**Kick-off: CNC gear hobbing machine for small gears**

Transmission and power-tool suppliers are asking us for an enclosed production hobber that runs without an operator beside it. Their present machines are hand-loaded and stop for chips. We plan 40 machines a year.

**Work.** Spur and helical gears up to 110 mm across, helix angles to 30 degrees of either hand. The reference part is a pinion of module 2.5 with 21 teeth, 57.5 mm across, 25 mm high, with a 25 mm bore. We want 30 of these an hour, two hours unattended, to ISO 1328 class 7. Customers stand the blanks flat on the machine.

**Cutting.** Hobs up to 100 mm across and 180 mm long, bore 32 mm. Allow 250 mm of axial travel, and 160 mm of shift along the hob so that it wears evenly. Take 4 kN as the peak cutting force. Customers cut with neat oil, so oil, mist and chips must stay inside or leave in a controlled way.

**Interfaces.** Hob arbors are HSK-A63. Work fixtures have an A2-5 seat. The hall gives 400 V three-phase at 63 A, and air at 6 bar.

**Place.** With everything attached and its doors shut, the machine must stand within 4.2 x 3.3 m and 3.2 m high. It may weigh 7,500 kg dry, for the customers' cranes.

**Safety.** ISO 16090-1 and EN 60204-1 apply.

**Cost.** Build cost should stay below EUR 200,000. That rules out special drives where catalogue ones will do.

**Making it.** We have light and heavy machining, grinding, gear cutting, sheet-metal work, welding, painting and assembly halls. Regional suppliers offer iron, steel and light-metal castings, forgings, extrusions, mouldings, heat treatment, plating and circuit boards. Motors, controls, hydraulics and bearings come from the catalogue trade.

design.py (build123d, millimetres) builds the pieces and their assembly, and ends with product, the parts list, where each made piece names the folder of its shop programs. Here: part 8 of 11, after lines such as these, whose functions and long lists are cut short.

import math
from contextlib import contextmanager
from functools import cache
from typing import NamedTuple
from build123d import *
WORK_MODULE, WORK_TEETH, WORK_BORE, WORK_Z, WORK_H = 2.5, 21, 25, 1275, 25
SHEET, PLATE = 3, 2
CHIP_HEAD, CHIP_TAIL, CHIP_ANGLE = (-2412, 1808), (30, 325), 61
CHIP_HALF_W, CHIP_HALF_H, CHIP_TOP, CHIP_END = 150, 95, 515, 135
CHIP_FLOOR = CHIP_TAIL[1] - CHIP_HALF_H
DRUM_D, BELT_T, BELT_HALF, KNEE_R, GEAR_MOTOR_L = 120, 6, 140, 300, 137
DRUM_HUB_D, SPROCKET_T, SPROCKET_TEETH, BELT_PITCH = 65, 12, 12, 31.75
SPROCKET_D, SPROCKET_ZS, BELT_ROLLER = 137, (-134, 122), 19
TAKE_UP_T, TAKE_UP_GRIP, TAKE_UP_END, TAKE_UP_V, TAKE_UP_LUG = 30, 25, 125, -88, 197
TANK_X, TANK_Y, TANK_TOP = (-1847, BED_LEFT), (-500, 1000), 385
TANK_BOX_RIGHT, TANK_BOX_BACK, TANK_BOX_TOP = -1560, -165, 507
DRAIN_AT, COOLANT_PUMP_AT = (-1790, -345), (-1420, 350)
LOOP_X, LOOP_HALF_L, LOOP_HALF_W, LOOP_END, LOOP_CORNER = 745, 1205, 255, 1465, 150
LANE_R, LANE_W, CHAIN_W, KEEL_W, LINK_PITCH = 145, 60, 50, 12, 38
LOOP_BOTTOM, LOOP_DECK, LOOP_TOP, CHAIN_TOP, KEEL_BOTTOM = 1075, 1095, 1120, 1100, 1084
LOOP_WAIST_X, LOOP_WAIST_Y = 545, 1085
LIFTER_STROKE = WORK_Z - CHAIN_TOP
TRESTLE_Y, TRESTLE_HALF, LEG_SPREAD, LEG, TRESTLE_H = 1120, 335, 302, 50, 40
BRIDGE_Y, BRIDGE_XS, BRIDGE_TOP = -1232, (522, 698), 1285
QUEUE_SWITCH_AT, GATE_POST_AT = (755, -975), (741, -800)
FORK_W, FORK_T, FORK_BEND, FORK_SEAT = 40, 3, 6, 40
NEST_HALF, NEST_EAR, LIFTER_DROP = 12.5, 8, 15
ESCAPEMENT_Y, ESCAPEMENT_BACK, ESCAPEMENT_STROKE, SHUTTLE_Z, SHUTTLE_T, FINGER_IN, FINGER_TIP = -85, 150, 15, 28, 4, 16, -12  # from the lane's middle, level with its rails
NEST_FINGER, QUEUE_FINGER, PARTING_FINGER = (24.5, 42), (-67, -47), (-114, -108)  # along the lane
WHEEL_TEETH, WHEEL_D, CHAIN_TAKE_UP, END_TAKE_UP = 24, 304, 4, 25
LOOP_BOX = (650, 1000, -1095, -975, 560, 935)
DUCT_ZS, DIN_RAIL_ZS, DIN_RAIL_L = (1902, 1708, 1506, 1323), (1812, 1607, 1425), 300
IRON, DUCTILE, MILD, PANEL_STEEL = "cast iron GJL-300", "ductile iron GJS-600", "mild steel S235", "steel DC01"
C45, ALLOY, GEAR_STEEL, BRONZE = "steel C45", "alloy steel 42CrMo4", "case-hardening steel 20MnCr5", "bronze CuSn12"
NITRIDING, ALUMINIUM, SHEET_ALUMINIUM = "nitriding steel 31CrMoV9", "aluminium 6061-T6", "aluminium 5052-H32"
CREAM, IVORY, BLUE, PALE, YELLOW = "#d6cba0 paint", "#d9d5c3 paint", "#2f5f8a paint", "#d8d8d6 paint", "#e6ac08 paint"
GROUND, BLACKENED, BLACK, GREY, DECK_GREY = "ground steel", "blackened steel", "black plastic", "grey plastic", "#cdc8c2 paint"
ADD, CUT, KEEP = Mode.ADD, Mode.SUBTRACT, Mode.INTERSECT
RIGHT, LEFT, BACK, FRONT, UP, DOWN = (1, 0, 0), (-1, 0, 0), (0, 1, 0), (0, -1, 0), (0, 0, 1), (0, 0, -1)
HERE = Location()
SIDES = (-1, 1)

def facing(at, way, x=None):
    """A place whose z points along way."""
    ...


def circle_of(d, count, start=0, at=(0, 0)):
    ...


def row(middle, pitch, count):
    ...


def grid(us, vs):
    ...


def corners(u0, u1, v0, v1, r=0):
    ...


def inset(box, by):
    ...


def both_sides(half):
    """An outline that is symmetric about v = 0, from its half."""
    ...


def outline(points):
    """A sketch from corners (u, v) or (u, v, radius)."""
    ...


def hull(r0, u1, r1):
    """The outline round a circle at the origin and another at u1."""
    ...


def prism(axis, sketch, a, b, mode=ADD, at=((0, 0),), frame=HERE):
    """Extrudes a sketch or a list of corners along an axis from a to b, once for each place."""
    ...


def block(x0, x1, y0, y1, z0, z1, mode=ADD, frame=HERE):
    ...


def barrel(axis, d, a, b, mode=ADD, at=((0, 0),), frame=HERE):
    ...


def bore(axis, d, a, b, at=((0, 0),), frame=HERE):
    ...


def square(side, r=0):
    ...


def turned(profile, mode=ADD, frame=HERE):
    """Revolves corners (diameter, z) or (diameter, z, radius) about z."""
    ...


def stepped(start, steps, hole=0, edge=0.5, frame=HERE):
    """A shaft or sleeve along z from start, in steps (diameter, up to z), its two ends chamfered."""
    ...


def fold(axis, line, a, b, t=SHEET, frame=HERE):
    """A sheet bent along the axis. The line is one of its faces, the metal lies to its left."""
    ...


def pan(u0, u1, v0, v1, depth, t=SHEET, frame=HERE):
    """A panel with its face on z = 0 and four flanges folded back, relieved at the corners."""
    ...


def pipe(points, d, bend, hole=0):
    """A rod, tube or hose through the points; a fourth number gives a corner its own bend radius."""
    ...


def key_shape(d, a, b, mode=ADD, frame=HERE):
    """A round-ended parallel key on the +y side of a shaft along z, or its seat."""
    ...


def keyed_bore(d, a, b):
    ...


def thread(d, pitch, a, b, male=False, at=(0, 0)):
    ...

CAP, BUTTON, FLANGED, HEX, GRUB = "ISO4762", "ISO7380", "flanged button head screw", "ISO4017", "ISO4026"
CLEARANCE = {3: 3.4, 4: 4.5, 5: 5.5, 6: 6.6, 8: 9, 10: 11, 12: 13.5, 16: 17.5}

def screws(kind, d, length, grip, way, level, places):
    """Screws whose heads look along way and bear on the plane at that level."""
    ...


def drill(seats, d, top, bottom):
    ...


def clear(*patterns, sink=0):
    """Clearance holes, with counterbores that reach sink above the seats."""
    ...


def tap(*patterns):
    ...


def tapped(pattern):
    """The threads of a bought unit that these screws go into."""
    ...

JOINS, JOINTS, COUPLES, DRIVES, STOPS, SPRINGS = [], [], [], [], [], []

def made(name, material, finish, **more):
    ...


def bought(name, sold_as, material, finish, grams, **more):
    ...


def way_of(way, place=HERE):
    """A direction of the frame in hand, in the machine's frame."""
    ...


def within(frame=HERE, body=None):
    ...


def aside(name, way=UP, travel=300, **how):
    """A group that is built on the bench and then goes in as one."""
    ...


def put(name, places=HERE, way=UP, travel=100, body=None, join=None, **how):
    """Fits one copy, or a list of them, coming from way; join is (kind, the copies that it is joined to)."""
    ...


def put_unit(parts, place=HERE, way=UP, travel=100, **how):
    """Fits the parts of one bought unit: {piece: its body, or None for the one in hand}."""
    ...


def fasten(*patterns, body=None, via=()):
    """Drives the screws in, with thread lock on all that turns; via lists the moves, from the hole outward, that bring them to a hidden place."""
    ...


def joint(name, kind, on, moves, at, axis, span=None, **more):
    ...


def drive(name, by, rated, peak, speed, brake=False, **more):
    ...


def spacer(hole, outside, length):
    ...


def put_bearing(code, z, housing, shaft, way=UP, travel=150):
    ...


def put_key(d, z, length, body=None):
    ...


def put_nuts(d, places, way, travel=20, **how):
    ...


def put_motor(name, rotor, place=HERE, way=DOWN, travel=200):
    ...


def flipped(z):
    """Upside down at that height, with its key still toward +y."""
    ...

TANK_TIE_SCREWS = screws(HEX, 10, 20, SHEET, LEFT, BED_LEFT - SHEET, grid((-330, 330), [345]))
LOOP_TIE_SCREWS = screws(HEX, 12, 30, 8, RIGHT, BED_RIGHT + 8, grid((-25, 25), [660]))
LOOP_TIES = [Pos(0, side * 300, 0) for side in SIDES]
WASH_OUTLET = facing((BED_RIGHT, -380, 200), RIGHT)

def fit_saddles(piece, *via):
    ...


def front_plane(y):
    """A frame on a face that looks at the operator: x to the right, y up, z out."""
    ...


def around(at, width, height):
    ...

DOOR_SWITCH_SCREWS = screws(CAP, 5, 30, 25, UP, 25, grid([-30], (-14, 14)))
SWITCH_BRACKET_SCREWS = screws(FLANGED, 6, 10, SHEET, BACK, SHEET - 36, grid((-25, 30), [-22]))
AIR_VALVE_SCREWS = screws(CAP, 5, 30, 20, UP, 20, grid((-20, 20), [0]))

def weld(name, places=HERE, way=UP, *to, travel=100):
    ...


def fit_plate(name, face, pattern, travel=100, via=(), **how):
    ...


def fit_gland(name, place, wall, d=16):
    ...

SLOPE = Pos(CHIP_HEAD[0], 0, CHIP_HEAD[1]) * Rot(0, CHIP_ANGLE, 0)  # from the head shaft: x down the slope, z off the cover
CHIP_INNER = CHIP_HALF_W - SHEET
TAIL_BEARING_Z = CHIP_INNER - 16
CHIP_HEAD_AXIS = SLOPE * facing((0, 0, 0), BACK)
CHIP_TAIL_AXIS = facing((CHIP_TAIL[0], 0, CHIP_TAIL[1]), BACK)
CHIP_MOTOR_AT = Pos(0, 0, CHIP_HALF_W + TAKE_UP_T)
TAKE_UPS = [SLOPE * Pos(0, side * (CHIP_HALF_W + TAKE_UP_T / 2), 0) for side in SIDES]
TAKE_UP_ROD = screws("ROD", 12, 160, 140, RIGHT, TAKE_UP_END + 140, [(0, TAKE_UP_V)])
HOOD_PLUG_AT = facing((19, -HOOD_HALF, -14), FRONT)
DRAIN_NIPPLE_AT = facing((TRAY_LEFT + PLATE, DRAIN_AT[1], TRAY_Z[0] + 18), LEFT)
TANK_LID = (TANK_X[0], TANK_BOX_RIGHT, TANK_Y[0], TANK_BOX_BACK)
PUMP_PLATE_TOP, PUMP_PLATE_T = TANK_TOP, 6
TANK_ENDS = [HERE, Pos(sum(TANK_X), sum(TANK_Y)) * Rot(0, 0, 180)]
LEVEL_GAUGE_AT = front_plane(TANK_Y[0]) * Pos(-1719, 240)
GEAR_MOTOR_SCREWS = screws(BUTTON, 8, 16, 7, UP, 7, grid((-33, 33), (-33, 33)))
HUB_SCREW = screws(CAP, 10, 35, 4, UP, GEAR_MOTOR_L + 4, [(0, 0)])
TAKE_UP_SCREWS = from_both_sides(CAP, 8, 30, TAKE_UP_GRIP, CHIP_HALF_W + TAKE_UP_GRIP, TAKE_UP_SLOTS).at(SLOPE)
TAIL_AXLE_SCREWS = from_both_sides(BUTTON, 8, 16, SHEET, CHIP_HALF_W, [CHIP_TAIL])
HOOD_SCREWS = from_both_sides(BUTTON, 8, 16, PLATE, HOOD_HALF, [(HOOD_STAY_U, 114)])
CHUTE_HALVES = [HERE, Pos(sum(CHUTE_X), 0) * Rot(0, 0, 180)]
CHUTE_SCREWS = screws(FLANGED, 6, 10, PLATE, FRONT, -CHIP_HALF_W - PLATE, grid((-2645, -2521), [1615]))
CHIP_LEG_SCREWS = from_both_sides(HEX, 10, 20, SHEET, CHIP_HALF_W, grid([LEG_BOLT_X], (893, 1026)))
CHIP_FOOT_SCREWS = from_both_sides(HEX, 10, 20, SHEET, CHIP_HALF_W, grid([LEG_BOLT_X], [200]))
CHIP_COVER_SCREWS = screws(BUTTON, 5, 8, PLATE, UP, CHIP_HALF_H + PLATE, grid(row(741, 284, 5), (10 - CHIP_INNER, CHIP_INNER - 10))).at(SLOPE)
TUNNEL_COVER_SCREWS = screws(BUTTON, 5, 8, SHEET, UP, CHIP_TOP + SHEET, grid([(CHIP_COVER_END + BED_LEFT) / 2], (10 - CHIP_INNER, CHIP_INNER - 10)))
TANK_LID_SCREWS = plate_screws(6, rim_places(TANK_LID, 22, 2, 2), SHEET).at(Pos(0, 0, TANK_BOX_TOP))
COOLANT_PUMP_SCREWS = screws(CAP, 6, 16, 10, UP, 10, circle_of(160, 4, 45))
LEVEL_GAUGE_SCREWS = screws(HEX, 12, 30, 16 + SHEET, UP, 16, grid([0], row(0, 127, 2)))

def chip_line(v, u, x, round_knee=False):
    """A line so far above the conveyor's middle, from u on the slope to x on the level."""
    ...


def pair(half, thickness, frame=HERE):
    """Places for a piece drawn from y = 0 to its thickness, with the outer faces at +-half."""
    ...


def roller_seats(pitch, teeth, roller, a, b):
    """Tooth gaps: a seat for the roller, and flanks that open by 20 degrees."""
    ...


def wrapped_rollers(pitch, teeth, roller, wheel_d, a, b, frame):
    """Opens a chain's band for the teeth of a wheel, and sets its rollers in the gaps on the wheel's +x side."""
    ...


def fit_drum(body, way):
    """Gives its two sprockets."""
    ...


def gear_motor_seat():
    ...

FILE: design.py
@bought("Chip belt", f"hinged steel belt {2 * BELT_HALF} wide with side chains, pitch {BELT_PITCH}, and cleats", "steel", "#4a4a48 steel", 78000)
def make_chip_belt():
    def loop(r):
        upper, lower = (chip_line(side * r, -r, CHIP_TAIL[0] + r, True) for side in (1, -1))
        return [(*p, r)[:3] for p in (*upper, *lower[::-1])]

    outer = DRUM_D / 2 + BELT_T
    with BuildPart() as belt:
        prism("y", loop(outer), -BELT_HALF, BELT_HALF)
        for frame, middle in ((SLOPE, 750), (Pos(CHIP_TAIL[0], 0, CHIP_TAIL[1]), -700)):
            prism("y", corners(-1.5, 1.5, -outer - 18, outer + 18), -105, 105, at=grid(row(middle, 381, 4), [0]), frame=frame)
        prism("y", loop(DRUM_D / 2), -BELT_HALF, BELT_HALF, CUT)
        for axis, z in grid((CHIP_HEAD_AXIS * Rot(0, 0, 180), CHIP_TAIL_AXIS), SPROCKET_ZS):
            wrapped_rollers(BELT_PITCH, SPROCKET_TEETH, BELT_ROLLER, SPROCKET_D, z - 1, z + SPROCKET_T + 1, axis)
    return belt.part


GEAR_MOTOR = "worm gear motor 0.25 kW, 400 V, 10 rpm, 110 N m, hollow shaft 25, output flange"


@bought("Gear motor case", GEAR_MOTOR, "aluminium and steel", "black paint", 10000)
def make_gear_motor_case():
    worm = facing((0, -50, (GEAR_MOTOR_L + 45) / 2), RIGHT)
    with BuildPart() as case:
        prism("z", square(88, 8), 0, 7)
        barrel("z", 50, 7, 45)
        prism("z", corners(-60, 60, -85, 60, 10), 45, GEAR_MOTOR_L - 1)
        prism("z", corners(-3, 3, -85, -79), 45, GEAR_MOTOR_L, CUT, grid(row(0, 12, 8), [0]))  # cooling ribs
        turned([(0, 55), (64, 55), (64, 72), (120, 72), (120, 90), (108, 90), (108, 205), (120, 205), (120, 275, 25), (0, 275)], frame=worm)
        prism("z", corners(105, 185, -90, -10, 6), GEAR_MOTOR_L - 15, GEAR_MOTOR_L + 45)  # terminal box
        bore("z", 40.1, 0, GEAR_MOTOR_L)
        bore("z", 78, 79.9, 102.1)
        clear(GEAR_MOTOR_SCREWS)
    return case.part


@bought("Gear motor shaft", GEAR_MOTOR, C45, "steel", 1250)
def make_gear_motor_shaft():
    with BuildPart() as shaft:
        stepped(15, [(40, 80), (76, 102), (40, GEAR_MOTOR_L)])  # with its worm wheel
        keyed_bore(25, 15, GEAR_MOTOR_L)
    return shaft.part


def trough(axis, sides, ends, floor, top):
    """Floor and two walls in one fold; an end plate is seal-welded over each end."""
    fold(axis, [(sides[0], top), (sides[0], floor), (sides[1], floor), (sides[1], top)], ends[0] + SHEET, ends[1] - SHEET)


@made("Oil tank", PANEL_STEEL, BLUE)
def make_oil_tank():
    with BuildPart() as tank:
        trough("y", TANK_X, TANK_Y, 0, TANK_TOP)
        block(TANK_X[1] - SHEET, TANK_X[1], -CHIP_HALF_W, CHIP_HALF_W, CHIP_FLOOR, TANK_TOP, CUT)  # the conveyor's casing is seal-welded in
        clear(TANK_TIE_SCREWS)
    return tank.part


@made("Oil tank end", PANEL_STEEL, BLUE)
def make_oil_tank_end():
    with BuildPart() as end:
        prism("y", [(TANK_X[0], TANK_TOP), (TANK_X[0], 0, 2 * SHEET), (TANK_X[1], 0, 2 * SHEET), (TANK_X[1], TANK_TOP)], TANK_Y[0], TANK_Y[0] + SHEET)
        clear(LEVEL_GAUGE_SCREWS.at(LEVEL_GAUGE_AT))
    return end.part


@made("Tank hood", PANEL_STEEL, BLUE)
def make_tank_hood():
    """Two lips take the lid's screws; the tank breathes over the left wall."""
    (left, right, front, back), eaves = TANK_LID, TANK_BOX_TOP - 7
    with BuildPart() as hood:
        fold("z", [(right, back), (left, back), (left, front), (right, front)], TANK_TOP, eaves)
        for lip in ([(front + 35, TANK_BOX_TOP), (front, TANK_BOX_TOP), (front, eaves)], [(back, eaves), (back, TANK_BOX_TOP), (back - 35, TANK_BOX_TOP)]):
            fold("x", lip, left + 10, right)
        tap(TANK_LID_SCREWS)
    return hood.part


@made("Tank lid", PANEL_STEEL, BLUE)
def make_tank_lid():
    with BuildPart() as lid:
        prism("z", corners(*TANK_LID, 6), TANK_BOX_TOP, TANK_BOX_TOP + SHEET)
        bore("z", 34, TANK_BOX_TOP, TANK_BOX_TOP + SHEET, [DRAIN_AT])
        prism("z", corners(-1728, -1716, -385, -290, 6), TANK_BOX_TOP, TANK_BOX_TOP + SHEET, CUT)
        clear(TANK_LID_SCREWS)
    return lid.part


@made("Pump plate", MILD, BLUE)
def make_pump_plate():
    """Its leg is a weir across the tank: fines settle before it, and the pump draws from behind it"""
    left, right = TANK_X[0] + SHEET, TANK_X[1] - SHEET
    with BuildPart() as plate:
        fold("x", [(COOLANT_PUMP_AT[1] + 150, PUMP_PLATE_TOP), (210, PUMP_PLATE_TOP), (210, SHEET)], left, right, PUMP_PLATE_T)
        prism("y", corners(left, right, SHEET, 2 * TANK_TOP, SHEET), 0, TANK_Y[1], KEEP)
        prism("y", corners(-120, 120, 160, 330, 10), 210, 210 + PUMP_PLATE_T, CUT, grid(row(sum(TANK_X) / 2, 280, 2), [0]))
        bore("z", 140, PUMP_PLATE_TOP - PUMP_PLATE_T, PUMP_PLATE_TOP, [COOLANT_PUMP_AT])
        tap(COOLANT_PUMP_SCREWS.at(Pos(*COOLANT_PUMP_AT, PUMP_PLATE_TOP)))
    return plate.part


def upright_motor(d, foot, top):
    """A finned motor along z with its fan cowl and terminal box."""
    cowl = top - 0.45 * d
    turned([(0, foot), (d - 20, foot), (d - 20, cowl), (d, cowl), (d, top, d / 6), (0, top)])
    for angle in range(0, 180, 20):
        block(2 - d / 2, d / 2 - 2, -1.5, 1.5, foot + 15, cowl, frame=Rot(0, 0, angle))
    prism("y", corners(-45, 45, cowl - 100, cowl - 10, 6), 0, d / 2 + 40)


@bought("Cutting oil pump", "immersion pump 100 L/min at 2 bar, 350 deep, 750 W, 400 V", "cast iron and aluminium", "grey paint", 17000)
def make_cutting_oil_pump():
    with BuildPart() as pump:
        stepped(-350, [(136, -290), (80, 0), (180, 10), (100, 75)], edge=2)
        upright_motor(140, 75, 290)
        barrel("x", 52, 0, 95, at=[(0, 40)])
        bore("x", 33.25, 75, 95, [(0, 40)])  # G1 outlet
        clear(COOLANT_PUMP_SCREWS)
    return pump.part


@bought("Level gauge", "oil sight gauge, bolts M12 at 127", "aluminium and PC", "aluminium", 170)
def make_level_gauge():
    with BuildPart() as gauge:
        prism("z", corners(-17, 17, -82, 82, 12), 0, 16)
        prism("z", corners(-7, 7, -45, 45, 7), 13, 16, CUT)
        clear(LEVEL_GAUGE_SCREWS)
    return gauge.part


@made("Drain nipple", MILD, YELLOW)
def make_drain_nipple():
    with BuildPart() as nipple:
        stepped(0, [(24, 6), (20, 30)], 15)
    return nipple.part


@bought("Drain hose", "push-on oil hose 20 x 28", "rubber NBR", "black rubber", 200, tube=28)
def make_drain_hose():
    x, y = DRAIN_AT
    start = (DRAIN_NIPPLE_AT * Pos(0, 0, 6)).position
    with BuildPart() as hose:
        pipe([tuple(start), (-1622, y, start.Z, 85), (-1755, y, 665), (x - 3, y, TANK_BOX_TOP - 15)], 28, 400, 20)
    return hose.part


def fit_level_gauge(place):
    fit_plate("Level gauge", place, LEVEL_GAUGE_SCREWS)
    with within(place):
        put_nuts(12, [seat * flipped(-LEVEL_GAUGE_SCREWS.grip) for seat in LEVEL_GAUGE_SCREWS.seats], DOWN, path=[(0, 0, -80), (0, 400, 0)])


def fit_gear_motor(rotor):
    """Slides onto the keyed end of a shaft, in the frame of its flange."""
    put_key(25, GEAR_MOTOR_L - 60, 32, rotor)
    motor = put_motor("Gear motor", rotor, way=UP)
    fasten(GEAR_MOTOR_SCREWS, via=[(-300, 0, 0)])
    put("End washer", Pos(0, 0, GEAR_MOTOR_L), body=rotor)
    fasten(HUB_SCREW, body=rotor)
    return motor


def fit_chip_trough():
    floor = put("Chip conveyor floor")
    for k, out in enumerate((FRONT, BACK)):
        with aside(f"chip conveyor side {k + 1}", out, 400):
            side = weld("Chip conveyor side", pair(CHIP_HALF_W, SHEET)[k], UP, floor)
            for strip, width in (("Lower knee guide", 25), ("Belt track", 25), ("Upper knee guide", 25), ("Chip cover rail", 20)):
                weld(strip, pair(CHIP_INNER, width)[k], (BACK, FRONT)[k], side)
            weld("Chip leg gusset", pair(CHIP_HALF_W, SHEET)[k], out, side)
            weld("Conveyor lifting lug", pair(CHIP_HALF_W + 6, 6, SLOPE * Pos(451, 0, 133))[k], out, side)
            weld("Tensioner lug", TAKE_UPS[k], out, side)
    weld("Chute back", HERE, LEFT, "Chip conveyor side-1", side, travel=400)
    fit_saddles("Chip conveyor side")
    put("Chip conveyor leg", way=LEFT)
    fasten(CHIP_LEG_SCREWS)
    put("Chip leg slider", way=LEFT)
    fasten(CHIP_FOOT_SCREWS)


def fit_chip_belt():
    with within(CHIP_TAIL_AXIS), aside("tail drum", FRONT):
        axle = put("Chip tail axle")
        tail = fit_drum("chip tail", UP)
        for z, way in ((TAIL_BEARING_Z, UP), (-TAIL_BEARING_Z - 15, DOWN)):
            outer, inner = put_bearing(6205, z, "chip tail", "frame", way, 40)
            JOINS.extend([[outer, "Chip drum-1", "press"], [inner, axle, "press"]])
        joint("chip tail", "hinge", "frame", "chip tail", (0, 0, 0), UP)
    fasten(TAIL_AXLE_SCREWS)
    with within(CHIP_HEAD_AXIS, "chip head"), aside("head drum", FRONT):
        shaft = put("Chip head shaft", CHIP_MOTOR_AT)
        put_key(25, -16, 32)
        head = fit_drum("chip head", DOWN)
        joint("chip belt", "hinge", "frame", "chip head", (0, 0, 0), UP)
    belt = put("Chip belt", way=None, in_place="threaded")
    for take_up, out in zip(TAKE_UPS, (FRONT, BACK)):
        with within(take_up):
            with aside(f"take-up {'front' if out is FRONT else 'rear'}", out, 200):
                housing = put("Tensioner block")
                with within(facing((0, 0, 0), BACK)):
                    outer, inner = put_bearing(6205, -7.5, "frame", "chip head")
            JOINS.extend([[outer, housing, "press"], [inner, shaft, "press"]])
            put_nuts(12, [facing((TAKE_UP_LUG, 0, TAKE_UP_V), LEFT)], out, 40)  # jacks the block up the slope, and bears the belt's pull
            put("Tensioner rod", TAKE_UP_ROD.seats, RIGHT, 110)
            put_nuts(12, [facing((TAKE_UP_LUG + 8, 0, TAKE_UP_V), RIGHT)], RIGHT, 70)  # locks it
    fasten(TAKE_UP_SCREWS)
    with within(CHIP_HEAD_AXIS * CHIP_MOTOR_AT):
        motor = fit_gear_motor("chip head")
    COUPLES.extend({"follows": "chip tail", "drive": "chip belt", "between": list(side_chain), "belt": belt} for side_chain in zip(tail, head))
    drive("chip belt", motor, 110, 160, 60)


def fit_chip_covers():
    off = way_of(UP, SLOPE)
    with aside("chip conveyor cover", off):
        cover = put("Chip conveyor cover")
        weld("Hood stay", SLOPE, off, cover)
    put("Tunnel cover")
    with aside("chip chute", DOWN, 100):
        weld("Chip chute", CHUTE_HALVES[1], BACK, put("Chip chute"))
    fasten(CHIP_COVER_SCREWS, TUNNEL_COVER_SCREWS, CHUTE_SCREWS.at(*CHUTE_HALVES))
    with within(SLOPE):
        with aside("chip hood"):
            hood = put("Chip hood")
            weld("Gear motor guard", HERE, BACK, hood)
            put("Hole plug", HOOD_PLUG_AT, FRONT, join=("snap", hood))
        fasten(HOOD_SCREWS)


def fit_chip_conveyor():
    with aside("oil tank", LEFT, 1500):
        tank = put("Oil tank")
        front, _ = (weld("Oil tank end", end, out, tank) for end, out in zip(TANK_ENDS, (FRONT, BACK)))
        weld("Tank hood", HERE, UP, tank, front)
        weld("Pump plate", HERE, UP, tank, travel=400)
        with aside("chip conveyor", UP, 500):
            fit_chip_trough()
            fit_chip_belt()
            fit_chip_covers()
        JOINS.extend([casing, tank, "weld"] for casing in ("Chip conveyor floor-1", "Chip conveyor side-1", "Chip conveyor side-2"))
        for end in TANK_ENDS:
            fit_level_gauge(end * LEVEL_GAUGE_AT)
        fit_plate("Tank lid", HERE, TANK_LID_SCREWS)
        fit_plate("Cutting oil pump", Pos(*COOLANT_PUMP_AT, PUMP_PLATE_TOP), COOLANT_PUMP_SCREWS, 400)
    for seat, via in zip(TANK_TIE_SCREWS.seats, ([(0, 0, 150), (0, -900, 0)], [(0, 400, 0), (0, 0, 150), (0, 900, 0)])):
        fasten(TANK_TIE_SCREWS._replace(seats=[seat]), via=via)
    put("Drain hose", way=None, in_place="threaded", join=("press", "Drain nipple-1"))


# ======== Work conveyor, from the middle of its loop ========

LOOP = Pos(LOOP_X, 0, 0)
LOOP_ENDS = [HERE, Rot(0, 0, 180)]  # end pieces are drawn for the front
ISLAND_R, RIM_R = LANE_R - LANE_W / 2, LANE_R + LANE_W / 2
LOOP_TIE_BRIDGE_Z = 960  # the lines to the conveyor are tied there
LOOP_LEFT, BEAM_BOTTOM, ISLAND_LAP = LOOP_WAIST_X - LOOP_X, LOOP_BOTTOM - TRESTLE_H, LOOP_DECK + 12
LOOP_IDLER_AT, LOOP_DRIVE_AT = (facing((0, side * LOOP_HALF_L, LOOP_BOTTOM), DOWN) for side in SIDES)
WHEEL_CLAMP_HOLES = circle_of(230, 4, 45)  # it is screwed down there while its teeth are milled
STRINGERS = [Pos(x, 0, 0) for x in (-60, 215)]
TRESTLE_RUNG = Pos(0, LEG / 2 - TRESTLE_Y, 200) * Rot(90, 0, 0) * Pos(0, TRESTLE_Y, -LOOP_BOTTOM)  # a second beam, on edge behind the legs
LIFTER_AT = Pos(-LANE_R, 0, LOOP_BOTTOM - LIFTER_STROKE - 49)  # the cylinder's front face
NEST_Z = CHAIN_TOP - LIFTER_AT.position.Z
FORK_NEST = [(y, NEST_Z + z) for z, y in both_sides([(NEST_EAR + 2, -NEST_HALF - 5), (3, -NEST_HALF), (0, -NEST_HALF)])]
ESCAPEMENT_AT, ESCAPEMENT_HOLE = Pos(-LANE_R, 0, LOOP_TOP), (65, ESCAPEMENT_Y)
FINGER_FLOOR = LOOP_TOP + FINGER_TIP - 2
RAIL_NOTCH, *ISLAND_NOTCHES = (corners(*row(-LANE_R, LANE_W + 14, 2), a - 6, b + 6, 6) for a, b in (QUEUE_FINGER, NEST_FINGER, PARTING_FINGER))
FORK_SLOT = (FORK_T + 2, FORK_W + 4)
FORK_BLADES = grid([side * (CHAIN_W / 2 + 2.5) for side in SIDES], [0])
BRIDGE_POSTS = [Pos(x - LOOP_X, BRIDGE_Y, LOOP_TOP) for x in BRIDGE_XS]
BRIDGE_H = BRIDGE_TOP - LOOP_TOP
QUEUE_SWITCH = front_plane(QUEUE_SWITCH_AT[1]) * Pos(QUEUE_SWITCH_AT[0] - LOOP_X, LOOP_TOP + 44)
LIFTER_SENSOR_AT, LIFTER_CABLE_HOLE = Pos(-50, 0, LOOP_DECK), (65, 0)  # the sensor stands on the deck, level with the blanks
SENSOR_BAY = corners(-LANE_R, 80, -26, 26, 10)
LIFTER_VALVE_AT = facing((LOOP_HALF_W, -150, CHAIN_TOP + 8), RIGHT)
GATE_AT = Pos(GATE_POST_AT[0] - LOOP_X, GATE_POST_AT[1], LOOP_TOP)
GATE_REACH = LOOP_X - LANE_R - GATE_POST_AT[0]
LOOP_BOX_FACE = (LOOP_BOX[0] - LOOP_X, LOOP_BOX[1] - LOOP_X, *LOOP_BOX[4:])
QUEUE_CABLE_HOLE = (18, -1040)
LOOP_GLAND_AT, LOOP_FEED_AT = Pos(*QUEUE_CABLE_HOLE, LOOP_BOX[5] - PLATE), facing((-62, LOOP_BOX[3], LOOP_BOX[4] + 40), BACK)
LOOP_RAIL_AT = front_plane(LOOP_BOX[3] - SHEET) * Pos(95, 740)
WASH_GUN_AT = Pos(572, -1308, 1195) * Rot(-38, 0, 0)

LOOP_END_SCREWS = screws(CAP, 8, 30, 24, UP, LOOP_BOTTOM + 24, grid((-222, 222), [-TRESTLE_Y - 15]))
LOOP_END_SLOTS = [(corners(x - r, x + r, y - r, y + END_TAKE_UP + r, r), floor) for x, y, z in (seat.position for seat in LOOP_END_SCREWS.seats)
                  for r, floor in ((7.5, z), (4.5, LOOP_BOTTOM))]
DECK_SCREWS = screws(BUTTON, 8, 16, 10, UP, LOOP_BOTTOM + 10, grid([0], row(0, 1400, 2)))
OUTER_RAIL_SCREWS = screws(CAP, 5, 30, 19, UP, LOOP_DECK + 19, grid([RIM_R + 10], row(0, 116, 18)))
INNER_RAIL_SCREWS = screws(CAP, 5, 30, 19, UP, LOOP_DECK + 19, grid([-RIM_R - 12], row(0, 656, 4)))
ISLAND_SCREWS = screws(CAP, 5, 30, 19, UP, LOOP_DECK + 19, grid((-95, 95), row(0, 1400, 2)))
ISLAND_END_SCREWS = screws(CAP, 5, 16, 7, UP, ISLAND_LAP + 7, grid((-89, 89), [-LOOP_WAIST_Y - 14]))
LOOP_TIE_TOP_SCREW = screws(HEX, 10, 20, 8, DOWN, LOOP_BOTTOM - 8, [(-115, 0)])
LIFTER_BRACKET_SCREWS = screws(CAP, 6, 16, 4, DOWN, LOOP_BOTTOM - 4, grid((-LANE_R - 17, 17 - LANE_R), [58]))
FORK_SCREW = screws(CAP, 6, 16, FORK_T, UP, FORK_SEAT + FORK_T, [(0, 0)])
LIFTER_SCREWS = screws(CAP, 6, 16, 4, UP, 4, grid((-16.25, 16.25), (-16.25, 16.25)))  # ISO 15552 cylinder 32
ESCAPEMENT_SCREWS = screws(CAP, 5, 30, 16, UP, 16, grid((58, 110), row(ESCAPEMENT_Y, 60, 2)))
SHUTTLE_SCREWS = screws(CAP, 5, 16, SHUTTLE_T, UP, SHUTTLE_Z + SHUTTLE_T, grid((55, 90), [ESCAPEMENT_Y]))
BRIDGE_FOOT_SCREW = screws(CAP, 6, 16, 4, UP, 4, [(0, -10)])
BRIDGE_BAR_SCREW = screws(CAP, 6, 16, 6, FRONT, 0, [(0, BRIDGE_H - 10)])
SENSOR_SCREWS = DOOR_SWITCH_SCREWS._replace(grip=20).at(Pos(0, 0, -5))
SWITCH_BASE_SCREWS = screws(CAP, 6, 16, 8, BACK, -36, grid((-57, 47), [10]))
GATE_BLOCK_SCREWS = screws(CAP, 6, 16, 6, UP, 6, grid((-22, 22), [18]))
GATE_GRUB = screws(GRUB, 8, 12, 0, RIGHT, 20, [(0, 42)])
LOOP_BOX_SCREWS = screws(FLANGED, 6, 10, SHEET, FRONT, LOOP_BOX[3] - SHEET, grid((0, 200), (620, 870)))
BOX_LID_SCREWS = screws(BUTTON, 5, 8, PLATE, LEFT, LOOP_BOX_FACE[0], grid([LOOP_BOX[2] + 12], (620, 870)))


def oval(r):
    return corners(-r, r, -LOOP_HALF_L - r, LOOP_HALF_L + r, r)


def lane(width):
    return Face(outline(oval(LANE_R + width / 2)).outer_wire(), [outline(oval(LANE_R - width / 2)).outer_wire()])


def chain_groove():
    prism("z", lane(KEEL_W + 2), KEEL_BOTTOM - 1, LOOP_DECK, CUT)
    bore("z", WHEEL_D + 2 * CHAIN_TAKE_UP + 2, KEEL_BOTTOM - 1, LOOP_DECK, grid([0], (-LOOP_HALF_L, LOOP_HALF_L)))


def box_section(axis, box, a, b, wall=4):
    prism(axis, corners(*box, 1.5 * wall), a, b)
    prism(axis, corners(*inset(box, wall), wall / 2), a, b, CUT)


@made("Trestle beam", MILD, BLUE)
def make_trestle_beam():
    with BuildPart() as beam:
        box_section("x", (-TRESTLE_Y - 40, 40 - TRESTLE_Y, BEAM_BOTTOM, LOOP_BOTTOM), -TRESTLE_HALF, TRESTLE_HALF)
        tap(LOOP_END_SCREWS)
    return beam.part


@made("Trestle leg", MILD, BLUE)
def make_trestle_leg():
    with BuildPart() as leg:
        box_section("z", around((0, 0), LEG, LEG), 8, BEAM_BOTTOM)
    return leg.part


@made("Trestle foot", MILD, BLUE)
def make_trestle_foot():
    with BuildPart() as foot:
        prism("z", corners(-40, 40, -70, 70, 8), 0, 8)
        bore("z", CLEARANCE[12], 0, 8, grid([0], (-50, 50)))
    return foot.part


@made("Loop stringer", MILD, BLUE)
def make_loop_stringer():
    with BuildPart() as stringer:
        box_section("y", (-20, 20, BEAM_BOTTOM, LOOP_BOTTOM), 40 - TRESTLE_Y, TRESTLE_Y - 40)
        tap(DECK_SCREWS)
    return stringer.part


@made("Trestle fender", MILD, BLUE)
def make_trestle_fender():
    with BuildPart() as fender:
        fold("z", [(85, -145), (-40, -95), (-40, LEG / 2), (LEG / 2 - 6, LEG / 2)], -10, 10, 4)
    return fender.part


@made("Loop tie", MILD, BLUE)
def make_loop_tie():
    with BuildPart() as tie:
        fold("y", [(-95, LOOP_BOTTOM), (LOOP_LEFT, LOOP_BOTTOM), (LOOP_LEFT, 630)], -40, 40, 8)
        prism("x", corners(-9, 9, -4, 4), LOOP_LEFT, LOOP_LEFT + 8, CUT, grid([0], row(LOOP_TIE_BRIDGE_Z, 22, 2)))
        clear(LOOP_TIE_SCREWS.at(LOOP.inverse()), LOOP_TIE_TOP_SCREW)
    return tie.part


@made("Loop deck", ALUMINIUM, DECK_GREY)
def make_loop_deck():
    with BuildPart() as deck:
        block(LOOP_LEFT, LOOP_HALF_W, -LOOP_WAIST_Y, LOOP_WAIST_Y, LOOP_BOTTOM, LOOP_DECK)
        chain_groove()
        prism("z", corners(*around((0, 0), *FORK_SLOT), 2.1), LOOP_BOTTOM, LOOP_DECK, CUT, FORK_BLADES, Pos(-LANE_R, 0, 0))
        bore("z", 24, LOOP_BOTTOM, LOOP_DECK, [QUEUE_CABLE_HOLE, LIFTER_CABLE_HOLE, ESCAPEMENT_HOLE])
        clear(DECK_SCREWS.at(*STRINGERS), sink=10)
        tap(OUTER_RAIL_SCREWS, INNER_RAIL_SCREWS, ISLAND_SCREWS, LOOP_TIE_TOP_SCREW.at(*LOOP_TIES), LIFTER_BRACKET_SCREWS, SENSOR_SCREWS.at(LIFTER_SENSOR_AT))
    return deck.part


@made("Loop end", ALUMINIUM, DECK_GREY)
def make_loop_end():
    """To take up wear, the rear end is drawn out on its slots with its wheel and motor, by more than the 19 at which a link comes out."""
    half = [(LOOP_HALF_W, -LOOP_WAIST_Y), (LOOP_HALF_W, LOOP_CORNER - LOOP_END), (LOOP_HALF_W - LOOP_CORNER, -LOOP_END)]
    with BuildPart() as end:
        prism("z", [*half, *((-x, y) for x, y in reversed(half))], LOOP_BOTTOM, LOOP_TOP)
        prism("z", oval(RIM_R), LOOP_DECK, LOOP_TOP, CUT)
        chain_groove()
        bore("z", 50, LOOP_BOTTOM, LOOP_DECK, [(0, -LOOP_HALF_L)])
        bore("z", 9, LOOP_BOTTOM, LOOP_TOP, grid((-150, 150), [-1354]))
        for slot, floor in LOOP_END_SLOTS:
            prism("z", slot, floor, LOOP_TOP, CUT)
        tap(GEAR_MOTOR_SCREWS.at(LOOP_IDLER_AT), BRIDGE_FOOT_SCREW.at(BRIDGE_POSTS[0]))
    return end.part


@made("Outer guide rail", ALUMINIUM, DECK_GREY)
def make_outer_guide_rail():
    with BuildPart() as rail:
        block(RIM_R, LOOP_HALF_W, -LOOP_WAIST_Y, LOOP_WAIST_Y, LOOP_DECK, LOOP_TOP)
        clear(OUTER_RAIL_SCREWS, sink=6)
        tap(AIR_VALVE_SCREWS.at(LIFTER_VALVE_AT))
    return rail.part


@made("Inner guide rail", ALUMINIUM, DECK_GREY)
def make_inner_guide_rail():
    with BuildPart() as rail:
        block(LOOP_LEFT, -RIM_R, -LOOP_WAIST_Y, LOOP_WAIST_Y, LOOP_DECK, LOOP_TOP)
        prism("z", RAIL_NOTCH, FINGER_FLOOR, LOOP_TOP, CUT)
        clear(INNER_RAIL_SCREWS, sink=6)
    return rail.part


@made("Island", ALUMINIUM, DECK_GREY)
def make_island():
    with BuildPart() as island:
        block(-ISLAND_R, ISLAND_R, -LOOP_WAIST_Y, LOOP_WAIST_Y, LOOP_DECK, LOOP_TOP)
        block(-ISLAND_R, ISLAND_R, -LOOP_WAIST_Y - 28, LOOP_WAIST_Y + 28, LOOP_DECK, ISLAND_LAP)
        bore("z", 24, LOOP_DECK, LOOP_TOP, [QUEUE_CABLE_HOLE, ESCAPEMENT_HOLE])
        for notch in ISLAND_NOTCHES:
            prism("z", notch, FINGER_FLOOR, LOOP_TOP, CUT)
        prism("z", SENSOR_BAY, LOOP_DECK, LOOP_TOP, CUT)
        clear(ISLAND_SCREWS, sink=6)
        tap(ISLAND_END_SCREWS.at(*LOOP_ENDS), SWITCH_BASE_SCREWS.at(QUEUE_SWITCH), GATE_BLOCK_SCREWS.at(GATE_AT), ESCAPEMENT_SCREWS.at(ESCAPEMENT_AT))
    return island.part


@made("Island end", ALUMINIUM, DECK_GREY)
def make_island_end():
    nose = -LOOP_HALF_L - ISLAND_R
    with BuildPart() as end:
        prism("z", [(-ISLAND_R, -LOOP_WAIST_Y), (-ISLAND_R, nose, ISLAND_R), (ISLAND_R, nose, ISLAND_R), (ISLAND_R, -LOOP_WAIST_Y)], ISLAND_LAP, LOOP_TOP)
        clear(ISLAND_END_SCREWS, sink=6)
        bore("z", 9, ISLAND_LAP, LOOP_TOP, [(0, nose + 17)])
        tap(BRIDGE_FOOT_SCREW.at(BRIDGE_POSTS[1]))
    return end.part


WHEEL_TOP = LOOP_BOTTOM + 1 - LOOP_DECK  # along the wheel's axis, which points down from the deck's underside


@made("Loop wheel", DUCTILE, BLACKENED)
def make_loop_wheel():
    with BuildPart() as wheel:
        barrel("z", WHEEL_D, WHEEL_TOP, WHEEL_TOP + 9)
        barrel("z", 40, WHEEL_TOP, -1)
        roller_seats(LINK_PITCH, WHEEL_TEETH, KEEL_W, WHEEL_TOP, 0)
        bore("z", CLEARANCE[6], WHEEL_TOP, 0, WHEEL_CLAMP_HOLES)
        keyed_bore(25, WHEEL_TOP, 0)
    return wheel.part


@made("Loop idler pin", C45, "steel")
def make_loop_idler_pin():
    with BuildPart() as pin:
        prism("z", square(88, 8), 0, 7)
        stepped(LOOP_BOTTOM - ISLAND_LAP, [(24.9, -1), (40, 1)])
        for seat in GEAR_MOTOR_SCREWS.seats:  # slots take up the chain
            prism("z", corners(-4.5, 4.5, -4.5 - CHAIN_TAKE_UP, 4.5 + CHAIN_TAKE_UP, 4.5), -7, 0, CUT, frame=seat)
    return pin.part


@made("Loop drive shaft", C45, GROUND)
def make_loop_drive_shaft():
    with BuildPart() as shaft:
        stepped(WHEEL_TOP - 5, [(36, WHEEL_TOP), (25, GEAR_MOTOR_L)])
        key_shape(25, WHEEL_TOP + 1, WHEEL_TOP + 33, CUT)
        gear_motor_seat()
    return shaft.part


@bought("Work chain", f"side-flexing slat-top chain {CHAIN_W} wide, pitch {LINK_PITCH}, 151 links", "POM", "#a39784 plastic", 3000)
def make_work_chain():
    gap = Solid.extrude(Pos(0, 0, CHAIN_TOP - 3) * outline([(-26, -5), (0, 3), (26, -5), (26, -2), (0, 6), (-26, -2)]), (0, 0, 3))
    straight = [Pos(LANE_R, y) for y in row(0, LINK_PITCH, 2 * LOOP_HALF_L // LINK_PITCH)]
    bend = [Pos(0, LOOP_HALF_L) * Rot(0, 0, angle) * Pos(LANE_R, 0) for angle in row(90, 15, 12)]
    with BuildPart() as chain:
        prism("z", lane(CHAIN_W), LOOP_DECK, CHAIN_TOP)
        prism("z", lane(KEEL_W), KEEL_BOTTOM, LOOP_DECK)
        for end in LOOP_ENDS:
            wrapped_rollers(LINK_PITCH, WHEEL_TEETH, KEEL_W, WHEEL_D, KEEL_BOTTOM, LOOP_DECK, end * Pos(0, LOOP_HALF_L) * Rot(0, 0, 90))
        add([end * place * gap for end in LOOP_ENDS for place in straight + bend], mode=CUT)
    return chain.part


@made("Lifter bracket", MILD, BLUE)
def make_lifter_bracket():
    floor = LIFTER_AT.position.Z + 4
    with BuildPart() as bracket:
        fold("x", [(72, LOOP_BOTTOM), (35, LOOP_BOTTOM), (35, floor), (-28, floor)], -LANE_R - 28, 28 - LANE_R, 4)
        bore("z", 30.2, 0, 4, frame=LIFTER_AT)
        clear(LIFTER_BRACKET_SCREWS, LIFTER_SCREWS.at(LIFTER_AT))
    return bracket.part


LIFTER_CYLINDER = f"air cylinder ISO 15552, 32 x {LIFTER_STROKE + LIFTER_DROP}, rod tapped M6, with reed switch and two pilot check valves"

@bought("Lifter cylinder body", LIFTER_CYLINDER, "aluminium", "aluminium", 850, threads=tapped(LIFTER_SCREWS))
def make_lifter_cylinder_body():
    length = 94 + LIFTER_STROKE + LIFTER_DROP
    with BuildPart() as body:
        prism("z", square(44, 8), -length, 0)
        for z in (-length, -28):
            prism("z", square(47, 4), z, z + 28)
        barrel("z", 30, 0, 18)
        block(22, 34, -6, 6, 35 - length, 80 - length)  # reed switch at the foot of the stroke
        bore("z", 12.1, 28 - length, 18)
        tap(LIFTER_SCREWS)
    return body.part


@bought("Lifter cylinder rod", LIFTER_CYLINDER, "steel", "chrome", 240, threads=tapped(FORK_SCREW))
def make_lifter_cylinder_rod():
    with BuildPart() as rod:
        stepped(-LIFTER_STROKE - 66, [(12, FORK_SEAT)])
        tap(FORK_SCREW)
    return rod.part


@made("Lifter fork", MILD, BLACKENED)
def make_lifter_fork():
    """Its blades wait below the chain's top. They rise on both sides of it, and their ears centre the blank."""
    (left, _), (right, _) = FORK_BLADES
    top, base = NEST_Z + NEST_EAR, FORK_SEAT + FORK_T / 2
    inner, outer = ([(left - e, top), (left - e, base - e, FORK_BEND + e), (right + e, base - e, FORK_BEND + e), (right + e, top)] for e in row(0, FORK_T, 2))
    with BuildPart() as fork:
        prism("y", inner + outer[::-1], -FORK_W / 2, FORK_W / 2)
        prism("x", FORK_NEST, -LANE_W, LANE_W, CUT)
        clear(FORK_SCREW)
    return fork.part


ESCAPEMENT = f"air slide table cylinder, twin bore 16 x {ESCAPEMENT_STROKE}, with reed switch and mounted 5/2 solenoid valve 24 V 2 W"


def table_section(play):
    half = [(14 + play, 7 - play), (14 + play, 13 + play), (9 + play, 13 + play), (9 + play, 20.1), (22, 20.1), (22, SHUTTLE_Z)]
    return [(ESCAPEMENT_Y + side * y, z) for side in (1, -1) for y, z in half[::side]]


@bought("Escapement cylinder body", ESCAPEMENT, "aluminium", "aluminium", 400)
def make_escapement_cylinder_body():
    with BuildPart() as body:
        prism("z", corners(48, ESCAPEMENT_BACK, *row(ESCAPEMENT_Y, 76, 2), 3), 0, 20)
        prism("z", corners(120, ESCAPEMENT_BACK, *row(ESCAPEMENT_Y, 40, 2), 2), 20, 44)  # valve
        prism("x", table_section(0.05), 0, 100 + ESCAPEMENT_STROKE, CUT)
        clear(ESCAPEMENT_SCREWS, sink=4)
    return body.part


@bought("Escapement cylinder table", ESCAPEMENT, "steel", GROUND, 200, threads=tapped(SHUTTLE_SCREWS))
def make_escapement_cylinder_table():
    with BuildPart() as table:
        prism("x", table_section(0), 45, 100)
        tap(SHUTTLE_SCREWS)
    return table.part


@made("Escapement shuttle", "stainless steel 304", "stainless steel")
def make_escapement_shuttle():
    """Forward, one finger stops a blank over the fork, and one holds back all behind it. Drawn back, these two leave the lane:
    the finished gear runs on, and the queue moves up one place to the third finger, on the far side. Each enters before the other lets go.
    """
    top, root, shank = SHUTTLE_Z + SHUTTLE_T, 36, row(sum(PARTING_FINGER) / 2, 22, 2)
    with BuildPart() as shuttle:
        prism("z", [(root, shank[0]), (100, shank[0], 6), (100, QUEUE_FINGER[1], 6), (60, NEST_FINGER[1], 6), (root, NEST_FINGER[1])], SHUTTLE_Z, top)
        for face, span in ((FINGER_IN, NEST_FINGER), (FINGER_IN + 1, shank), (-FINGER_IN - ESCAPEMENT_STROKE - SHUTTLE_T, QUEUE_FINGER)):
            fold("y", [(root, top), (face, top), (face, FINGER_TIP)], *span, SHUTTLE_T)
        for edge, side in zip(PARTING_FINGER, shank):
            prism("x", [(edge, FINGER_TIP), (edge, 8), (side, 12), (side, FINGER_TIP)], 0, root, CUT)
        clear(SHUTTLE_SCREWS)
    return shuttle.part


@made("Bridge foot", MILD, BLUE)
def make_bridge_foot():
    with BuildPart() as foot:
        prism("z", corners(-17, 17, -22, 30, 2), 0, 4)
        clear(BRIDGE_FOOT_SCREW)
    return foot.part


@made("Bridge post", MILD, BLUE)
def make_bridge_post():
    with BuildPart() as post:
        block(-10, 10, 0, 6, 4, BRIDGE_H)
        clear(BRIDGE_BAR_SCREW)
    return post.part


@made("Bridge bar", MILD, BLUE)
def make_bridge_bar():
    with BuildPart() as bar:
        block(BRIDGE_XS[0] - LOOP_X - 10, BRIDGE_XS[1] - LOOP_X + 10, BRIDGE_Y + 6, BRIDGE_Y + 12, BRIDGE_TOP - 20, BRIDGE_TOP)
        tap(BRIDGE_BAR_SCREW.at(*BRIDGE_POSTS))
    return bar.part


@bought("Blank sensor", "photoelectric sensor in position switch housing, background suppression, range 200, 24 V", "zinc", "#a9a48e paint", 300)
def make_blank_sensor():
    with BuildPart() as sensor:
        prism("z", corners(-38, 38, -20, 20, 3), 0, 38)
        prism("z", corners(-23, 32, -18, 18, 6), 38, 42)
        prism("z", [(-38, -18), (-38, 18), (-54, 18, 2), (-42, -18, 2)], 2, 36)  # its lens looks down at the lane
        stepped(38, [(24, 50), (19, 64)], frame=facing((0, 0, 20), RIGHT))  # gland
        clear(SENSOR_SCREWS, sink=25)
    return sensor.part


@made("Switch base", MILD, "#4f86b4 paint")
def make_switch_base():
    with BuildPart() as base:
        prism("y", corners(-67, 57, -42, 28, 2), -44, -36)
        prism("y", corners(-61, 51, 6.7, 13.3, 3.3), -44, -36, CUT)
        tap(SWITCH_BRACKET_SCREWS)
    return base.part


@bought("Air valve", "air solenoid valve 5/3, vented at centre, G1/8, both coils at one end, 24 V 3 W", "aluminium", "black paint", 260)
def make_air_valve():
    with BuildPart() as valve:
        prism("z", corners(-35, 35, -20, 14, 2), 0, 26)
        prism("z", corners(-70, -35, -16, 38, 5), 1, 30)
        clear(AIR_VALVE_SCREWS, sink=6)
    return valve.part


@made("Gate block", MILD, BLACKENED, threads=[thread(16, 2, 0, 22)])
def make_gate_block():
    with BuildPart() as gate:
        prism("z", corners(-35, 35, -20, 32, 3), 0, 22)
        bore("z", 16, 0, 22)
        clear(GATE_BLOCK_SCREWS, sink=16)
    return gate.part


@made("Gate post", MILD, BLACKENED, threads=[thread(16, 2, 0, 24, True)])
def make_gate_post():
    return spacer(0, 16, 138)


@made("Gate finger", MILD, BLACKENED)
def make_gate_finger():
    """Set to the blanks' height, it holds back any that lie on top of another."""
    with BuildPart() as finger:
        prism("z", hull(18, GATE_REACH, 7), 34, 50)
        barrel("z", 12, CHAIN_TOP + WORK_H + 4 - LOOP_TOP, 34, at=[(GATE_REACH, 0)])
        bore("z", 16, 34, 50)
        bore("z", 8, 34, 50, [(-28, 0)])
        tap(GATE_GRUB)
    return finger.part


@bought("Gate handle", "adjustable taper handle 85, stud M8", "PA6", BLACK, 20, threads=[thread(8, 1.25, -12, 0, True)])
def make_gate_handle():
    with BuildPart() as handle:
        stepped(-12, [(8, 0), (16, 14)])
        turned([(0, 0), (10, 0), (10, 27), (14, 78, 4), (0, 78)], frame=Pos(0, 0, 8) * Rot(0, -11, 0))
    return handle.part


@made("Loop box bracket", MILD, "#55585a paint")
def make_loop_box_bracket():
    x = LEG_SPREAD - LEG / 2 + 8
    with BuildPart() as bracket:
        fold("z", [(-30, LOOP_BOX[3]), (x, LOOP_BOX[3]), (x, LEG / 2 - TRESTLE_Y)], LOOP_BOX[4] + 20, LOOP_BOX[5] - 20, 5)
        tap(LOOP_BOX_SCREWS)
        drill(strip_screws(DIN_RAIL_L, 1).at(LOOP_RAIL_AT).seats, 6, 0, -10)
    return bracket.part


@made("Loop box", PANEL_STEEL, CREAM)
def make_loop_box():
    left, right, bottom, top = inset(LOOP_BOX_FACE, PLATE)
    with BuildPart() as box:
        pan(-right, -left, bottom, top, LOOP_BOX[3] - LOOP_BOX[2] - 5, SHEET, facing((0, LOOP_BOX[3], 0), BACK, LEFT))
        clear(LOOP_BOX_SCREWS)
        drill([LOOP_GLAND_AT, LOOP_FEED_AT], 16, 0, -SHEET)
        tap(BOX_LID_SCREWS, strip_screws(DIN_RAIL_L, 1).at(LOOP_RAIL_AT))
    return box.part


@made("Loop box lid", PANEL_STEEL, CREAM)
def make_loop_box_lid():
    with BuildPart() as lid:
        pan(*LOOP_BOX_FACE, 20, PLATE, front_plane(LOOP_BOX[2]))
        clear(BOX_LID_SCREWS)
    return lid.part


@bought("Lid clamp", "weld-on lid clamp 30", "steel", "zinc steel", 14)
def make_lid_clamp():
    with BuildPart() as clamp:
        block(0, 2, 5, 19, -15, 15)
        prism("y", corners(2, 10, -4, 4, 1), 5, 19, at=grid([0], (-11, 11)))
    return clamp.part


@bought("Oil filter", "spin-on oil filter 110 x 150, M20 x 1.5, 25 micron", "steel", "black paint", 1100, threads=[thread(20, 1.5, -16, 0, True)])
def make_oil_filter():
    with BuildPart() as cartridge:
        turned([(0, -16), (20, -16), (20, 0), (96, 0), (96, 12), (110, 14), (110, 150, 12), (0, 150)])
    return cartridge.part


@bought("Hose elbow", "hose elbow M20 x 1.5, barb 13", "brass", "brass", 170, threads=[thread(20, 1.5, -14, 0, True)])
def make_hose_elbow():
    with BuildPart() as elbow:
        barrel("z", 20, -14, 0)
        prism("z", square(26, 3), 0, 36)
        barrel("x", 13, -38, 0, at=[(0, 22)])
        bore("z", 10, -14, 27)
        bore("x", 9, -38, 0, [(0, 22)])
    return elbow.part


@bought("Wash hose", "braided clear hose 13 x 21", "TPE", "#b9b8b2 plastic", 720, tube=21)
def make_wash_hose():
    gun, bend = ((WASH_GUN_AT * Pos(0, 0, z)).position for z in (0, -60))
    x, y, z = (WASH_OUTLET * Pos(-13, 0, 22)).position
    with BuildPart() as hose:
        pipe([tuple(gun), (*bend, 60), (568, -1440, 1128, 55), (616, -1452, 851), (770, -1450, 200), (780, -1300, 11), (700, -850, 11), (x, -600, z), (x, y, z)], 21, 200, 13)
    return hose.part


@bought("Hose clip", "worm-drive hose clip 16 to 25", "stainless steel", "steel", 12)
def make_hose_clip():
    with BuildPart() as clip:
        barrel("z", 22.6, 0, 9)
        barrel("x", 8, -16, 8, at=[(-14, 4.5)])
        bore("z", 21, -1, 10)
    return clip.part


WASH_GUN = "wash gun with trigger valve, hook and quick coupling, barb 13"


@bought("Wash gun", WASH_GUN, "aluminium", "chrome", 290)
def make_wash_gun():
    with BuildPart() as gun:
        stepped(-25, [(13, 0), (18, 12), (25, 20), (23, 24), (25, 38), (18, 50)])  # quick coupling
        bore("z", 9, -25, 44)
        pipe([(0, 0, 48), (2, 0, 100), (-8, 0, 146)], 17, 60)
        turned([(0, -14), (17, -14, 5), (17, 0), (22, 2), (22, 38), (13, 46), (13, 56), (9, 68), (0, 68)], frame=facing((0, 0, 146), (-0.98, 0, 0.2), BACK))
        prism("y", [(-30, 150), (-24, 150), (-19, 100), (-15, 52), (-19, 52), (-24, 100)], -6, 6)  # trigger
        barrel("y", 22, -3, 3, at=[(-20, 167)])
        bore("y", 11, -3, 3, [(-20, 168)])
    return gun.part


def fit_trestles():
    stringers = put("Loop stringer", STRINGERS)
    for end in LOOP_ENDS:
        with within(end):
            beam = weld("Trestle beam", HERE, FRONT, *stringers)
            legs = weld("Trestle leg", [Pos(side * LEG_SPREAD, -TRESTLE_Y) for side in SIDES], DOWN, beam)
            weld("Trestle beam", TRESTLE_RUNG, BACK, *legs)
            for side, leg in zip(SIDES, legs):
                weld("Trestle foot", Pos(side * LEG_SPREAD, -TRESTLE_Y), DOWN, leg)
    for k, side in enumerate(SIDES, 1):
        weld("Trestle fender", Pos(side * LEG_SPREAD, -TRESTLE_Y, BEAM_BOTTOM - 40) * Rot(0, 90 + side * 90, 0), (side, 0, 0), f"Trestle leg-{k}", travel=150)
    weld("Loop box bracket", HERE, BACK, "Trestle leg-2")
    put("Loop box", way=FRONT, travel=250)
    fasten(LOOP_BOX_SCREWS, via=[(0, -200, 0)])


def fit_loop_box():
    for name, place in (("loop box", LOOP_GLAND_AT), ("loop box feed", LOOP_FEED_AT)):
        fit_gland(name, place, "Loop box-1")
    fit_rail(LOOP_RAIL_AT, [("Signal terminals", 0)], 500)
    with aside("loop box lid", FRONT, 450):
        weld("Lid clamp", [Pos(LOOP_BOX_FACE[1], LOOP_BOX[2], z) for z in (780, 880)], RIGHT, put("Loop box lid"))
    fasten(BOX_LID_SCREWS)


def fit_work_chain():
    with within(LOOP_IDLER_AT):
        fit_plate("Loop idler pin", HERE, GEAR_MOTOR_SCREWS)
        idler = put("Loop wheel", way=DOWN, body="loop idler")
        joint("loop idler", "hinge", "frame", "loop idler", (0, 0, -10), UP)
    with within(LOOP_DRIVE_AT):
        with within(body="loop drive"), aside("loop drive", DOWN):
            put("Loop drive shaft")
            put_key(25, WHEEL_TOP + 1, 32)
            wheel = put("Loop wheel", travel=200)
        motor = fit_gear_motor("loop drive")
        joint("work chain", "hinge", "frame", "loop drive", (0, 0, 70), UP)
    COUPLES.append({"follows": "loop idler", "drive": "work chain", "between": [idler, wheel], "belt": put("Work chain")})
    drive("work chain", motor, 110, 160, 60)


def fit_lifter():
    """It stops only on its cylinder's two ends: raised, it serves the loader; down, it is clear of the lane."""
    with aside("blank lifter", DOWN):
        put("Lifter bracket")
        with within(LIFTER_AT):
            cylinder = put_unit({"Lifter cylinder body": None, "Lifter cylinder rod": "blank lifter"}, way=DOWN)
            fasten(LIFTER_SCREWS)
            fork = put("Lifter fork", travel=250, body="blank lifter")
            fasten(FORK_SCREW, body="blank lifter")
            joint("blank lifter", "slide", "frame", "blank lifter", (0, 0, 0), UP, (-LIFTER_DROP, LIFTER_STROKE))
    fasten(LIFTER_BRACKET_SCREWS)
    put("Gear blank", Pos(-LANE_R, 0, CHAIN_TOP), body="blank lifter", join=("rests", fork))
    drive("blank lifter", cylinder, 400, 480, 300)


def fit_escapement():
    through_panel = [(0, 0, 90), (28, -160, 0), (0, 0, 110), (0, -500, 0)]
    with within(ESCAPEMENT_AT):
        cylinder = put_unit({"Escapement cylinder body": None, "Escapement cylinder table": "escapement"}, path=through_panel)
        fasten(ESCAPEMENT_SCREWS, via=through_panel)
        with within(body="escapement"):
            fit_plate("Escapement shuttle", HERE, SHUTTLE_SCREWS, via=through_panel, path=through_panel)
        joint("escapement", "slide", "frame", "escapement", (75, ESCAPEMENT_Y, 10), RIGHT, (0, ESCAPEMENT_STROKE))
    drive("escapement", cylinder, 180, 240, 200)


def fit_loop_fittings():
    for k, place in enumerate(BRIDGE_POSTS, 1):
        with aside(f"bridge post {k}"):
            weld("Bridge post", place, UP, put("Bridge foot", place))
    fasten(BRIDGE_FOOT_SCREW.at(*BRIDGE_POSTS))
    put("Bridge bar")
    fasten(BRIDGE_BAR_SCREW.at(*BRIDGE_POSTS))
    fit_plate("Switch base", QUEUE_SWITCH, SWITCH_BASE_SCREWS, way=BACK)
    fit_plate("Limit switch bracket", QUEUE_SWITCH, SWITCH_BRACKET_SCREWS, way=BACK)
    fit_plate("Blank sensor", QUEUE_SWITCH, SENSOR_SCREWS, 50)
    fit_plate("Air valve", LIFTER_VALVE_AT, AIR_VALVE_SCREWS)
    with within(GATE_AT):
        fit_plate("Gate block", HERE, GATE_BLOCK_SCREWS)
        put("Gate post")
        fit_plate("Gate finger", HERE, GATE_GRUB, 150)
        put("Gate handle", Pos(-28, 0, 50))
